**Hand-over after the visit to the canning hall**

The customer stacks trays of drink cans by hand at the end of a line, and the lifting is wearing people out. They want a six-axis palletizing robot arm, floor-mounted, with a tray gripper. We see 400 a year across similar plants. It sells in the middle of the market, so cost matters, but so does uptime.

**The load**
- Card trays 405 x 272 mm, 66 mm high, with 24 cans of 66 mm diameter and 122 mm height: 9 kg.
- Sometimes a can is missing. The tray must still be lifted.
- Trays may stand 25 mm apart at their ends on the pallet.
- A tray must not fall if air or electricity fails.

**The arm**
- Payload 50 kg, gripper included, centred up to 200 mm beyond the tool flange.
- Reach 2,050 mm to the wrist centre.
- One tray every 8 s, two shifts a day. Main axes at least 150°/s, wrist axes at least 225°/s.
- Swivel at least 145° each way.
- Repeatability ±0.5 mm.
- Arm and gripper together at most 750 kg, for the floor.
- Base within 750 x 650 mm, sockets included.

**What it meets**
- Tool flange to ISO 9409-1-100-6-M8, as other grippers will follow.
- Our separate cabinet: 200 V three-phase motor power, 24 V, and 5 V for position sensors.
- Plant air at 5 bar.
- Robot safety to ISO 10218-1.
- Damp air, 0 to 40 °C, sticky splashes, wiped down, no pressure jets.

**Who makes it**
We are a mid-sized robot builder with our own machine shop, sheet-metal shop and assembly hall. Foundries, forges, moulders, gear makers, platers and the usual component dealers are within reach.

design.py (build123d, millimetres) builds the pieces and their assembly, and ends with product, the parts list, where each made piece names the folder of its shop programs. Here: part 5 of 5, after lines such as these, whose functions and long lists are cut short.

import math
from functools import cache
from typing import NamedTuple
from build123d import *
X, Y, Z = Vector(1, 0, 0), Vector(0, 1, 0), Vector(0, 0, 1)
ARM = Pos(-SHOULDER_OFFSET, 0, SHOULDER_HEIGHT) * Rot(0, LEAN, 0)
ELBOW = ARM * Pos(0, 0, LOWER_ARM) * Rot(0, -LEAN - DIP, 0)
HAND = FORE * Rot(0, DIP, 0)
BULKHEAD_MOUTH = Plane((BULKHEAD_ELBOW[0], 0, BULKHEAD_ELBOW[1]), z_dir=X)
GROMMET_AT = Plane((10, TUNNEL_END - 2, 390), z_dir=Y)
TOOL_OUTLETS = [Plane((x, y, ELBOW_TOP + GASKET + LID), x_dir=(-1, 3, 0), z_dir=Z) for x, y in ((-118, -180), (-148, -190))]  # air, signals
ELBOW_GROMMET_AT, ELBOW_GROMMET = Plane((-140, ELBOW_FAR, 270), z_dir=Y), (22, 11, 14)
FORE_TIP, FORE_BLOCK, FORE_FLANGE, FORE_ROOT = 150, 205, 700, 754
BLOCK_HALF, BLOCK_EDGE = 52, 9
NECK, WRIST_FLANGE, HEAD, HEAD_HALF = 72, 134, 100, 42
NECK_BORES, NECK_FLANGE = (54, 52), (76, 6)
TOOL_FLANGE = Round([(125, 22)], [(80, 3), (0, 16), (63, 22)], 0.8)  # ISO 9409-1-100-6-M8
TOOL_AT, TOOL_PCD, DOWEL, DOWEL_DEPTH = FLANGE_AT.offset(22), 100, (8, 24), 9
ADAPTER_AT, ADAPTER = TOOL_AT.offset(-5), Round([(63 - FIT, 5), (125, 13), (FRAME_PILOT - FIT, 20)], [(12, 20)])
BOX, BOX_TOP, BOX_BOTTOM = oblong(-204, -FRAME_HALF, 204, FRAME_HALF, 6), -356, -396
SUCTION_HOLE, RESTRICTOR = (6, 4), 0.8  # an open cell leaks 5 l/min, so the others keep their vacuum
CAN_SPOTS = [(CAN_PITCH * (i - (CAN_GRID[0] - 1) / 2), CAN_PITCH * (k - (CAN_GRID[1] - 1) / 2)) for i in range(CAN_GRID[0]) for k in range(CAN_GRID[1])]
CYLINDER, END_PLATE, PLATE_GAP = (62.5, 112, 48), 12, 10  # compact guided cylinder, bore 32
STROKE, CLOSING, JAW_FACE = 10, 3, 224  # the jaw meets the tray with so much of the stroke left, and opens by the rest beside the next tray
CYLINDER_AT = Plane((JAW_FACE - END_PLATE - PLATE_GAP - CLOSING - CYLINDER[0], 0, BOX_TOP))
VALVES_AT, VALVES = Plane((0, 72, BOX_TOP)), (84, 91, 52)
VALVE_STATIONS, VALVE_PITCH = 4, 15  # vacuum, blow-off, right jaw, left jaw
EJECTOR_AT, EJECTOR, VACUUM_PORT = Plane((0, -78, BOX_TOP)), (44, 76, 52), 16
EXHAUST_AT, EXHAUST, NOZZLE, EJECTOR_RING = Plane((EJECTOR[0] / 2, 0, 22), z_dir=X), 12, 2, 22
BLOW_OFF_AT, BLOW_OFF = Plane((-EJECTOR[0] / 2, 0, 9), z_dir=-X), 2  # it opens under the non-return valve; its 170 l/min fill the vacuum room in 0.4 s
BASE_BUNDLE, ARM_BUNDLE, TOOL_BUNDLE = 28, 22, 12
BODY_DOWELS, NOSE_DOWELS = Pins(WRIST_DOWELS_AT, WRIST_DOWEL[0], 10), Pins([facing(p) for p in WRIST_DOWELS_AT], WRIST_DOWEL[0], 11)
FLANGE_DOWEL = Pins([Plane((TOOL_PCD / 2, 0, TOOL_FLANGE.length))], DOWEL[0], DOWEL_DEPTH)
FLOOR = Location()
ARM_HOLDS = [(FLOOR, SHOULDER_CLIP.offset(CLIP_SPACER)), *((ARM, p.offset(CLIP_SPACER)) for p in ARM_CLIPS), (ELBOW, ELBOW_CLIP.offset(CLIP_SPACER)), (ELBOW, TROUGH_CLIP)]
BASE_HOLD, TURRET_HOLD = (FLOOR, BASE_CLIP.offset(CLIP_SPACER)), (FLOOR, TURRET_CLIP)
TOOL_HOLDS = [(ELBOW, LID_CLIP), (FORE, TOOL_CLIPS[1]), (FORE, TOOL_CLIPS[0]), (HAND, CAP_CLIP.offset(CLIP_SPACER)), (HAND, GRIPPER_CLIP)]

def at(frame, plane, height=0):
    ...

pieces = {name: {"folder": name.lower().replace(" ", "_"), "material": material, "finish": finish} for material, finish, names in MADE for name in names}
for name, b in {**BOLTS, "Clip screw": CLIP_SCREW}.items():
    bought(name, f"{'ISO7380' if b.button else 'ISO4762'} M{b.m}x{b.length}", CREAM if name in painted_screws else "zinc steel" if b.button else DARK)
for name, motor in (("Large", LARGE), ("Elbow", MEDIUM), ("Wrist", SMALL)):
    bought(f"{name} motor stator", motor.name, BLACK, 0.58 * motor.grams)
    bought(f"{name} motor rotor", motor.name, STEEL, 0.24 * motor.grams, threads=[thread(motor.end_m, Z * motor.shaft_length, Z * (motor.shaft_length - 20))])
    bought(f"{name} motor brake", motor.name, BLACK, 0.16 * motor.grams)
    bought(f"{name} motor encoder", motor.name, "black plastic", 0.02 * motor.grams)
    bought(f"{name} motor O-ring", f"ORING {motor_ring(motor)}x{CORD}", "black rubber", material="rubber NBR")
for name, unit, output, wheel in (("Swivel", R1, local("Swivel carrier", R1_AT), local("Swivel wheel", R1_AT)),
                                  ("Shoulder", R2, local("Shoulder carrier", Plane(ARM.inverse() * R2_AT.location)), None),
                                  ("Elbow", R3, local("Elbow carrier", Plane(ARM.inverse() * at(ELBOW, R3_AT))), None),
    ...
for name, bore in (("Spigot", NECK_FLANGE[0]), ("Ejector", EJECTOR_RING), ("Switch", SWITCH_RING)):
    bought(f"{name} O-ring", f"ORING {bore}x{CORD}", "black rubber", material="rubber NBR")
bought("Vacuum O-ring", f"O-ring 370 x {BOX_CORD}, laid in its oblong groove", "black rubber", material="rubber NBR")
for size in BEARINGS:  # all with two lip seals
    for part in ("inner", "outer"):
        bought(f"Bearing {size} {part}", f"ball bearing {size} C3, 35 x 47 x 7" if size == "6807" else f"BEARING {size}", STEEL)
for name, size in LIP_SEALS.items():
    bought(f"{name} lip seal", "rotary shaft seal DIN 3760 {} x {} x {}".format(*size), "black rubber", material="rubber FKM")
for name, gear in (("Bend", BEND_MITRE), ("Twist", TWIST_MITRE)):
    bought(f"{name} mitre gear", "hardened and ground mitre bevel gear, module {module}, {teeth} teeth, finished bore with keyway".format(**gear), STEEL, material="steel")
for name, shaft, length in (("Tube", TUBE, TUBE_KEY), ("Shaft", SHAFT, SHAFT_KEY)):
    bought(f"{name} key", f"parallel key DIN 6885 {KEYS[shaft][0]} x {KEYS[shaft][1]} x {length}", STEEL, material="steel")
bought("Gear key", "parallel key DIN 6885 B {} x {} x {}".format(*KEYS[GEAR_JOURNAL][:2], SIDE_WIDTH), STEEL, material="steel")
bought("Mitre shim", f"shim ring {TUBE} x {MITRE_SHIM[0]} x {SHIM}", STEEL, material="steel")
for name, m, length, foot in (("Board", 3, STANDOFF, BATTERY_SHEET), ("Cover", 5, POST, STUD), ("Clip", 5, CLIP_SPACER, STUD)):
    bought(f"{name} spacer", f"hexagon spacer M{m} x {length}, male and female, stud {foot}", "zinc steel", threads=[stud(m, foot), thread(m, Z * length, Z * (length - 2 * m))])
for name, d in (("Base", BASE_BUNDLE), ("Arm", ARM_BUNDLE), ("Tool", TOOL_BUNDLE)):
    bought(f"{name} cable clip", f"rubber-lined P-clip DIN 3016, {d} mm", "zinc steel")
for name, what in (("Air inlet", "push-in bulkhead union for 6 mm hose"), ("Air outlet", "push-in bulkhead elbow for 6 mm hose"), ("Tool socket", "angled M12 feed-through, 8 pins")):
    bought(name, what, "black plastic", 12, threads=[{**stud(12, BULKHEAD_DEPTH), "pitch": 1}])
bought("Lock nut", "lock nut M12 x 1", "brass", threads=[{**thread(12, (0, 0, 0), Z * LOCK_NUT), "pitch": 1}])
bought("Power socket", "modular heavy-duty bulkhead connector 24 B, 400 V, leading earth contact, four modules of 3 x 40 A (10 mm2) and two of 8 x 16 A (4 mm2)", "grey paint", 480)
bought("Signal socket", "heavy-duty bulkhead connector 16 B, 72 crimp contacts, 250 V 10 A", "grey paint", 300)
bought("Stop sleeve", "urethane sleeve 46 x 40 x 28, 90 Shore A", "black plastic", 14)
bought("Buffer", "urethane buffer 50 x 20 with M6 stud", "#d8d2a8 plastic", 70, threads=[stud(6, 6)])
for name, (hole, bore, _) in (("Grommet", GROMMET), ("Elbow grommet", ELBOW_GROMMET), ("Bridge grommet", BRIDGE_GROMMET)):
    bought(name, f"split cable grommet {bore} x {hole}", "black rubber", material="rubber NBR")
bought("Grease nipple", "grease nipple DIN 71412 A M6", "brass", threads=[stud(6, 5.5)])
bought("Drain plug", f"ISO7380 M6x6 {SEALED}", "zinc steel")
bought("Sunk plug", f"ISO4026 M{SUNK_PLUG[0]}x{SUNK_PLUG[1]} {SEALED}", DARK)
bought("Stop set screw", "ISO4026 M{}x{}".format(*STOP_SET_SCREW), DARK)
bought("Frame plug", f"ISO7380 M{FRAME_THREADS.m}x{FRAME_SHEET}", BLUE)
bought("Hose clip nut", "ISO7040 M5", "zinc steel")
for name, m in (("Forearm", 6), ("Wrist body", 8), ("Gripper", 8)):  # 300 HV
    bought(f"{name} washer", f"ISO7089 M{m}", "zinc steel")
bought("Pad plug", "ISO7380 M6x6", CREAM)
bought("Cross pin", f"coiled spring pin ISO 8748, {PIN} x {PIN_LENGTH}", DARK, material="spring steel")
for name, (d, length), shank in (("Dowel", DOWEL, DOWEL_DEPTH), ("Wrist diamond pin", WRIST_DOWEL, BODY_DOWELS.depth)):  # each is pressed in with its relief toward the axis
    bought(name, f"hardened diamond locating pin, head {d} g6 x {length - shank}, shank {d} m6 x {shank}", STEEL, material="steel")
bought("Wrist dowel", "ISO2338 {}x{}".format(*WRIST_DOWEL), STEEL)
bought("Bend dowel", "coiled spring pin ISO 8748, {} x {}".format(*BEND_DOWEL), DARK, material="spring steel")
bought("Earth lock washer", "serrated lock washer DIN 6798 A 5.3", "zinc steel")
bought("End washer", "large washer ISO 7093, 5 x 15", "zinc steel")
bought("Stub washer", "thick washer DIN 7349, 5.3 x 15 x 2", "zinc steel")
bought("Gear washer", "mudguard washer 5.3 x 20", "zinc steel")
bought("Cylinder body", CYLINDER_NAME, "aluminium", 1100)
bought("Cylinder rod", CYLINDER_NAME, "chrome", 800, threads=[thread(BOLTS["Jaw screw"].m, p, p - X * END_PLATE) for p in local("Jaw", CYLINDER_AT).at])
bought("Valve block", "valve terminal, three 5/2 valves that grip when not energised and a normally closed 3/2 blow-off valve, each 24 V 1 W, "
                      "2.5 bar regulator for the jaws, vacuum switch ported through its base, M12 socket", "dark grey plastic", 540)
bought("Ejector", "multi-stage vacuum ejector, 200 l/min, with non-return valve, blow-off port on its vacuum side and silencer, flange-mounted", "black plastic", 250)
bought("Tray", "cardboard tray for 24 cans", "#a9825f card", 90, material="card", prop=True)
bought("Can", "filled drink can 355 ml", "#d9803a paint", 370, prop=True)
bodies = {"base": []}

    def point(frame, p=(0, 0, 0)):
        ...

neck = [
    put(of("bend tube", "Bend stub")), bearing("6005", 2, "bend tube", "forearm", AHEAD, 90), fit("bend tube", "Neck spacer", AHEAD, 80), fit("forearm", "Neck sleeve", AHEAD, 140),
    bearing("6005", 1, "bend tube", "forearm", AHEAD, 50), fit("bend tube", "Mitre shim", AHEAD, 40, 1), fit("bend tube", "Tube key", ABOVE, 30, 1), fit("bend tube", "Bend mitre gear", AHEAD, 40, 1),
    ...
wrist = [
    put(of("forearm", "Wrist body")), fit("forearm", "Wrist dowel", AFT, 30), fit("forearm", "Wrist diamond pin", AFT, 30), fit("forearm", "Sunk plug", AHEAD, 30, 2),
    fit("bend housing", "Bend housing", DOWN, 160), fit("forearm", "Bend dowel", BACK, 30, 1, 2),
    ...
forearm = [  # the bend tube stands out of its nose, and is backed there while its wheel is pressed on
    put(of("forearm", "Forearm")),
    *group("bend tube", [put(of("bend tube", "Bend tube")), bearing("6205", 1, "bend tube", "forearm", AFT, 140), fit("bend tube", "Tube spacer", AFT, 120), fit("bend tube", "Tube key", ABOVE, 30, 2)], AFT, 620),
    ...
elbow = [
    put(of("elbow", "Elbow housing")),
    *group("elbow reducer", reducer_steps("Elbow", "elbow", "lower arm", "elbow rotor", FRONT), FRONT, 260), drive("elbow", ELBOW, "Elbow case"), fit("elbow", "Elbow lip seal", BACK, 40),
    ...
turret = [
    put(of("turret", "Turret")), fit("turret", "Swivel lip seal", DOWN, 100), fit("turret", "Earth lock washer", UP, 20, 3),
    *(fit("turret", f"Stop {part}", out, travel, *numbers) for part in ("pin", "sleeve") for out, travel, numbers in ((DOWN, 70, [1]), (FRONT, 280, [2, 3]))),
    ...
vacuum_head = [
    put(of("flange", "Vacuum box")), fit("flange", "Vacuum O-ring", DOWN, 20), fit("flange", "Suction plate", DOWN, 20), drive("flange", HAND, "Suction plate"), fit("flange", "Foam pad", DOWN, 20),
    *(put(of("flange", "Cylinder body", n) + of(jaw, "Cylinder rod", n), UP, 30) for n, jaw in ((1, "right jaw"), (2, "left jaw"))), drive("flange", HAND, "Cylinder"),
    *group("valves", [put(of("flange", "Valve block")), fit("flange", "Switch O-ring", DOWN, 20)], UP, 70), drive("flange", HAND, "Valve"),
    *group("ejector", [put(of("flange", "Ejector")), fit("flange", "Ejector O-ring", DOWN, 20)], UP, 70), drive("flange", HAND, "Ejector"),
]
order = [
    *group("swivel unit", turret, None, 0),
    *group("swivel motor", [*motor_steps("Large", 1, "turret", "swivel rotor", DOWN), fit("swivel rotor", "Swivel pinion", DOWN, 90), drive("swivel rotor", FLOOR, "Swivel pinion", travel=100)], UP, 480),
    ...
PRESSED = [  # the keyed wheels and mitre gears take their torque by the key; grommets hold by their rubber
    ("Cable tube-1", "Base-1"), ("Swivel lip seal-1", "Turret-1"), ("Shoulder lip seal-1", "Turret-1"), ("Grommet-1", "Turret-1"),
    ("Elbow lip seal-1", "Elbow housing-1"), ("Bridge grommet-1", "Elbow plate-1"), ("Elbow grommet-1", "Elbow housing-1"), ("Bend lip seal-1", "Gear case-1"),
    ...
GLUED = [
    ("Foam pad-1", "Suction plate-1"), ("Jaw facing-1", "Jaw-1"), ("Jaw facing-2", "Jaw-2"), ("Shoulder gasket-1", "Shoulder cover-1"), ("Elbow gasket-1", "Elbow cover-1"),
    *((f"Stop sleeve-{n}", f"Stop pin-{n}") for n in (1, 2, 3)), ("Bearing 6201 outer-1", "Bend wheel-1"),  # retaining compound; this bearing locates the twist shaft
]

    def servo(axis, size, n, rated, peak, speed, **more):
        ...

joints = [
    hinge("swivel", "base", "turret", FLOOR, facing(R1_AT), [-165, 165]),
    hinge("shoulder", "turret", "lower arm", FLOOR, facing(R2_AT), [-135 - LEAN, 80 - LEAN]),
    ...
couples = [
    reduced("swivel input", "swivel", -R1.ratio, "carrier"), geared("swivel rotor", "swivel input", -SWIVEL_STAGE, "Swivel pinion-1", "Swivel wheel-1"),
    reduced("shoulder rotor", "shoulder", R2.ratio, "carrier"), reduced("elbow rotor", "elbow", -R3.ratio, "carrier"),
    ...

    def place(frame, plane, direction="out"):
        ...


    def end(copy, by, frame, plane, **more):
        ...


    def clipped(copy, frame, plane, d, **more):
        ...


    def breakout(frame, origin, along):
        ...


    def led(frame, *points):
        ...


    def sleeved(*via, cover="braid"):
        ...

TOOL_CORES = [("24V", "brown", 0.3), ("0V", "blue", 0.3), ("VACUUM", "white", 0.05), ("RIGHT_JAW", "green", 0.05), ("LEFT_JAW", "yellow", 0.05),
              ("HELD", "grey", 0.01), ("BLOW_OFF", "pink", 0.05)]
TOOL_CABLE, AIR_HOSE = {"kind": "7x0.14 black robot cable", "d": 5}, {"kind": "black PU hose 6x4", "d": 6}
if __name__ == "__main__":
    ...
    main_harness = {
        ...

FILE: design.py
        "holds": {
            "base": clipped("Base cable clip-1", *BASE_HOLD, BASE_BUNDLE, after="Clip screw-1"),
            "turret": clipped("Base cable clip-2", *TURRET_HOLD, BASE_BUNDLE, after="Clip screw-11"),
            **{name: clipped(f"Arm cable clip-{n}", *hold, ARM_BUNDLE, after=f"@arm lid {n - 1}" if hold[0] is ARM else f"Clip screw-{n + 1}")
               for n, (name, hold) in enumerate(zip(("shoulder", "arm foot", "arm head", "elbow", "trough"), ARM_HOLDS), 1)},
            "turret grommet": {"by": "Grommet-1", **place(FLOOR, GROMMET_AT.offset(-5), "along")}, "elbow grommet": {"by": "Elbow grommet-1", **place(ELBOW, ELBOW_GROMMET_AT.offset(-5), "along")},
            "fork 1": breakout(FLOOR, (105, -37, 462), Z), "fork 2": breakout(FLOOR, (-20, 195, 425), (-2, 1, 1)), "fork 3": breakout(ELBOW, (-105, 195, 150), -Z),
            "bridge": breakout(ELBOW, (-135, -236, 202), Y), "trough 5": breakout(ELBOW, (-148, -10, 271), Y), "trough 6": breakout(ELBOW, (-148, 50, 271), Y),
            "fork 4": breakout(ELBOW, (-55, -42, 269), X), "fork 5": breakout(ELBOW, (-55, 42, 269), X), "fork 6": breakout(ELBOW, (-38, 102, 220), (1, 0, -2)),
        },
        "runs": [
            ["power", 145, "earth"], ["power", 165, "base"], ["wrist power", 165, "base"], ["signal", 155, "base"], ["air in", 170, "base"],  # with slack to draw the connector plate off
            sleeved("base", 1100, *led(FLOOR, (95, 40, 100), (0, 105, 70), (-115, 105, 35), (-170, 10, 23), (-135, -100, 23), (-25, -115, 50), (15, -40, 125), (5, 0, 240)), "turret"),
            ["turret", 180, *led(FLOOR, (30, -12, 404), (85, -32, 408)), "fork 1"],
            ["fork 1", 165, *led(FLOOR, (78, -30, 560)), "motor 1"], ["fork 1", 230, *led(FLOOR, (72, -15, 590)), "encoder 1"], ["fork 1", 145, "turret earth"],
            sleeved("fork 1", 220, *led(FLOOR, (130, -40, 540), (180, -40, 540)), "battery"),
            sleeved("turret", 150, *led(FLOOR, (5, 40, 405)), "turret grommet", 100, "fork 2", cover="sleeve"), *(sleeved("fork 2", n, f"{name} 2", cover="sleeve") for n, name in ((105, "motor"), (135, "encoder"))),
            sleeved("turret", 398, *led(FLOOR, (8, -45, 406), (55, -180, 385), (40, -265, 388)), "shoulder", cover="ties"),
            sleeved("shoulder", 543, *led(FLOOR, (-120, -289, 555)), *led(ARM, (0, -240, 0), (-15, -195, 60), (-45, -170, 180)), "arm foot"),
            sleeved("arm foot", 370, "arm head", cover="ties"), ["arm foot", 170, "arm earth"],
            sleeved("arm head", 523, *led(ARM, (-55, -180, 750), (-15, -195, 850)), *led(ELBOW, (0, -240, 0), (-30, -289, 45)), "elbow"),
            ["elbow", 90, "bridge"], ["bridge", 105, "air out"], ["bridge", 95, "tool"], sleeved("bridge", 180, *led(ELBOW, (-160, -165, 230)), "trough", cover="spiral"),
            ["trough", 115, "fork 4"], ["trough", 80, "trough 5"], ["trough 5", 115, "fork 5"], ["trough 5", 61, "trough 6"], ["trough 6", 160, *led(ELBOW, (-90, 100, 270)), "fork 6"],
            sleeved("trough 6", 102, "elbow grommet", 165, *led(ELBOW, (-125, 200, 230)), "fork 3", cover="sleeve"), *(sleeved("fork 3", n, f"{name} 3", cover="sleeve") for n, name in ((95, "motor"), (115, "encoder"))),
            ["fork 6", 60, "elbow earth"],
            *([f"fork {axis}", length, f"{name} {axis}"] for axis in (4, 5, 6) for name, length in (("motor", 95 if axis == 6 else 85), ("encoder", 110))),
        ],
    }

    def port(x, y, z):
        return Plane((x, y, z), z_dir=Z)

    valve_side = [Plane((VALVES[0] / 2, VALVES_AT.origin.Y + y, BOX_TOP + 18), z_dir=X) for y in (2, 22)]
    dress = {
        "name": "Gripper dress",
        "ends": {"air": end("Air outlet-1", "fitting", at(ELBOW, TOOL_OUTLETS[0]), BULKHEAD_MOUTH), "socket": end("Tool socket-1", "M12 8", at(ELBOW, TOOL_OUTLETS[1]), BULKHEAD_MOUTH),
                 "supply": end("Valve block-1", "fitting", HAND, valve_side[0]), "valves": end("Valve block-1", "M12 8", HAND, valve_side[1])},
        "holds": {**{name: clipped(f"Tool cable clip-{n}", *hold, TOOL_BUNDLE) for n, (name, hold) in enumerate(zip(("lid", "root", "neck", "cap", "gripper"), TOOL_HOLDS), 1)},
                  "fork": breakout(HAND, (175, 88, -300), (2, 0, 1))},
        "runs": [
            ["air", 130, "lid"], ["socket", 90, "lid"],
            sleeved("lid", 780, *led(ELBOW, (-285, 55, 350), (-325, 70, 315), (-297, 85, 240), (-300, 90, 75), (-365, 70, 21), (-400, 75, 95)), "root"),
            sleeved("root", 211, "neck"),
            sleeved("neck", 470, *led(HAND, (200, 90, 120), (60, 112, 90)), "cap"),
            sleeved("cap", 780, *led(HAND, (60, 130, -90), (190, 150, -90), (170, 230, -130), (20, 210, -150), (-30, 120, -168)), "gripper"),
            sleeved("gripper", 300, *led(HAND, (150, 110, -172), (215, 95, -225)), "fork"),
            ["fork", 150, "supply"], ["fork", 110, "valves"],
        ],
        "cables": [{**AIR_HOSE, "from": "air", "to": "supply"},
                   {**TOOL_CABLE, "from": "socket", "to": "valves", "cores": [[f"TOOL_{net}", str(k), str(k), colour, amps] for k, (net, colour, amps) in enumerate(TOOL_CORES, 1)]}],
    }

    def air_line(name, start, copy, finish, length, arch=None):
        arch = arch or (start.origin + finish.origin) / 2 + Z * 0.45 * (finish.origin - start.origin).length
        return {"name": name, "ends": {"valve": end("Valve block-1", "fitting", HAND, start), "user": end(copy, "fitting", HAND, finish)},
                "runs": [["valve", length, point(HAND, arch), "user"]], "cables": [{**AIR_HOSE, "from": "valve", "to": "user"}]}

    valve_top, cylinder_top = BOX_TOP + VALVES[2], BOX_TOP + CYLINDER[2]
    stations = [VALVES_AT.origin.Y + VALVE_PITCH * (k - (VALVE_STATIONS - 1) / 2) for k in range(VALVE_STATIONS)]
    air_lines = [air_line("Ejector air", port(0, stations[0], valve_top), "Ejector-1", EJECTOR_AT.offset(EJECTOR[2]), 195),
                 air_line("Blow-off air", port(-28, stations[1], valve_top), "Ejector-1", Plane(at(EJECTOR_AT.location, BLOW_OFF_AT)), 270, (-80, -20, valve_top + 45))]
    air_lines += [air_line(f"{jaw} jaw {stroke}", port(hand * outlet, stations[n + 1], valve_top), f"Cylinder body-{n}", port(hand * (CYLINDER_AT.origin.X + x), 0, cylinder_top), length)
                  for n, jaw, hand in ((1, "Right", 1), (2, "Left", -1)) for stroke, outlet, x, length in (("opening", 28, 12, 220), ("closing", 12, 50, 285))]
    cell = point(HAND, (*CAN_SPOTS[0], BOX_BOTTOM - 4))
    exhaust, blow_off = (point(at(HAND, EJECTOR_AT), mouth.offset(-3).origin) for mouth in (EXHAUST_AT, BLOW_OFF_AT))

    # ------------------------------------------------------------ tolerances

    PIN_POSITION, PILOT_POSITION = 0.02, 0.03  # each pin hole is reamed in the set-up that cuts or clocks its pilot

    def located(face, pilot, planes):
        """A joint's face, with its pilot and its pin holes as one pattern."""
        spots = [list(p.offset(-DOWEL[0] / 2).origin) for p in planes]
        return {"datums": [list(face), list(pilot), spots[0]],
                "features": [{"at": list(pilot), "position": PILOT_POSITION}, *({"at": spot, "size": "H7", "position": PIN_POSITION} for spot in spots)]}

    joint_face, (_, adapter_face) = (FORE_TIP, 0, BLOCK_HALF - 4), ADAPTER.outside[0]
    tolerances = {
        "Forearm": located(joint_face, (FORE_TIP + NECK_FLANGE[1], 0, NECK_FLANGE[0] / 2), NOSE_DOWELS.planes),
        "Wrist body": located(joint_face, (WRIST_FLANGE, 0, NECK_BORES[0] / 2), BODY_DOWELS.planes),
        "Tool flange": located((-TOOL_PCD / 2, 0, TOOL_FLANGE.length), (TOOL_FLANGE.inside[-1][0] / 2, 0, TOOL_FLANGE.length - adapter_face / 2), FLANGE_DOWEL.planes),
        "Adapter": located((-TOOL_PCD / 2, 0, adapter_face), (ADAPTER.outside[0][0] / 2, 0, adapter_face / 2), [Plane((TOOL_PCD / 2, 0, adapter_face), z_dir=-Z)]),
    }

    product = {
        "name": "Six-axis palletizing robot arm with tray gripper",
        "yearly": 400,
        "pieces": pieces,
        "bodies": bodies,
        "joins": [[a, b, "press"] for a, b in PRESSED] + [[a, b, "glue"] for a, b in GLUED],
        "joints": joints,
        "couples": couples,
        "drives": [
            servo("swivel", "Large", 1, 1960, 4000, 180), servo("shoulder", "Large", 2, 3130, 7000, 180), servo("elbow", "Elbow", 1, 1220, 3000, 180),
            # Motor 6 turns with roll as well as with bend
            servo("roll", "Wrist", 1, 220, 600, 255), servo("bend", "Wrist", 2, 230, 600, 255, **{"with": "roll"}), servo("twist", "Wrist", 3, 140, 350, 370, **{"with": "bend"}),
            *({"joint": jaw, "by": [f"Cylinder body-{n}", f"Cylinder rod-{n}"], "rated": 150, "peak": 200, "speed": 200} for n, jaw in ((1, "right jaw"), (2, "left jaw"))),
        ],
        "tools": [{"on": "Tool flange-1", "at": point(HAND, TOOL_AT.origin), "payload_kg": 50}],
        "order": order,
        "tolerances": tolerances,
        "harnesses": [main_harness, dress, *air_lines],
        "show": [
            {"move": {"shoulder": -10, "elbow": 24, "bend": -14}, "seconds": 0.8},
            {"move": {"swivel": 90, "twist": 90, "shoulder": -25, "elbow": 25, "bend": 0}, "seconds": 1.2},
            {"move": {"shoulder": -55, "elbow": 20, "bend": 35}, "seconds": 0.9},
            {"move": {"right jaw": STROKE - CLOSING, "left jaw": STROKE - CLOSING}, "seconds": 0.4},
            {"move": {"right jaw": 0, "left jaw": 0}, "seconds": 0.4},
            {"move": {"swivel": 20, "shoulder": -15, "elbow": 30, "roll": 35, "bend": 10, "twist": 0}, "seconds": 1.3},
            {"move": {"swivel": 0, "shoulder": 0, "elbow": 0, "roll": 0, "bend": 0}, "seconds": 1},
        ],
        "stands": False,
        "mounted": ["Base-1"],
        "spec": {"grams": 640000 + 17000, "volts": 200, "mates": [["Tool flange-1", "PCD 100"]],
                 "flows": [{"of": "air", "bar": 0.6, "in": cell, "out": exhaust, "bore": RESTRICTOR},  # 0.6 bar below the room's air
                           {"of": "air", "bar": 0.2, "in": blow_off, "out": cell, "bore": RESTRICTOR}]},
    }
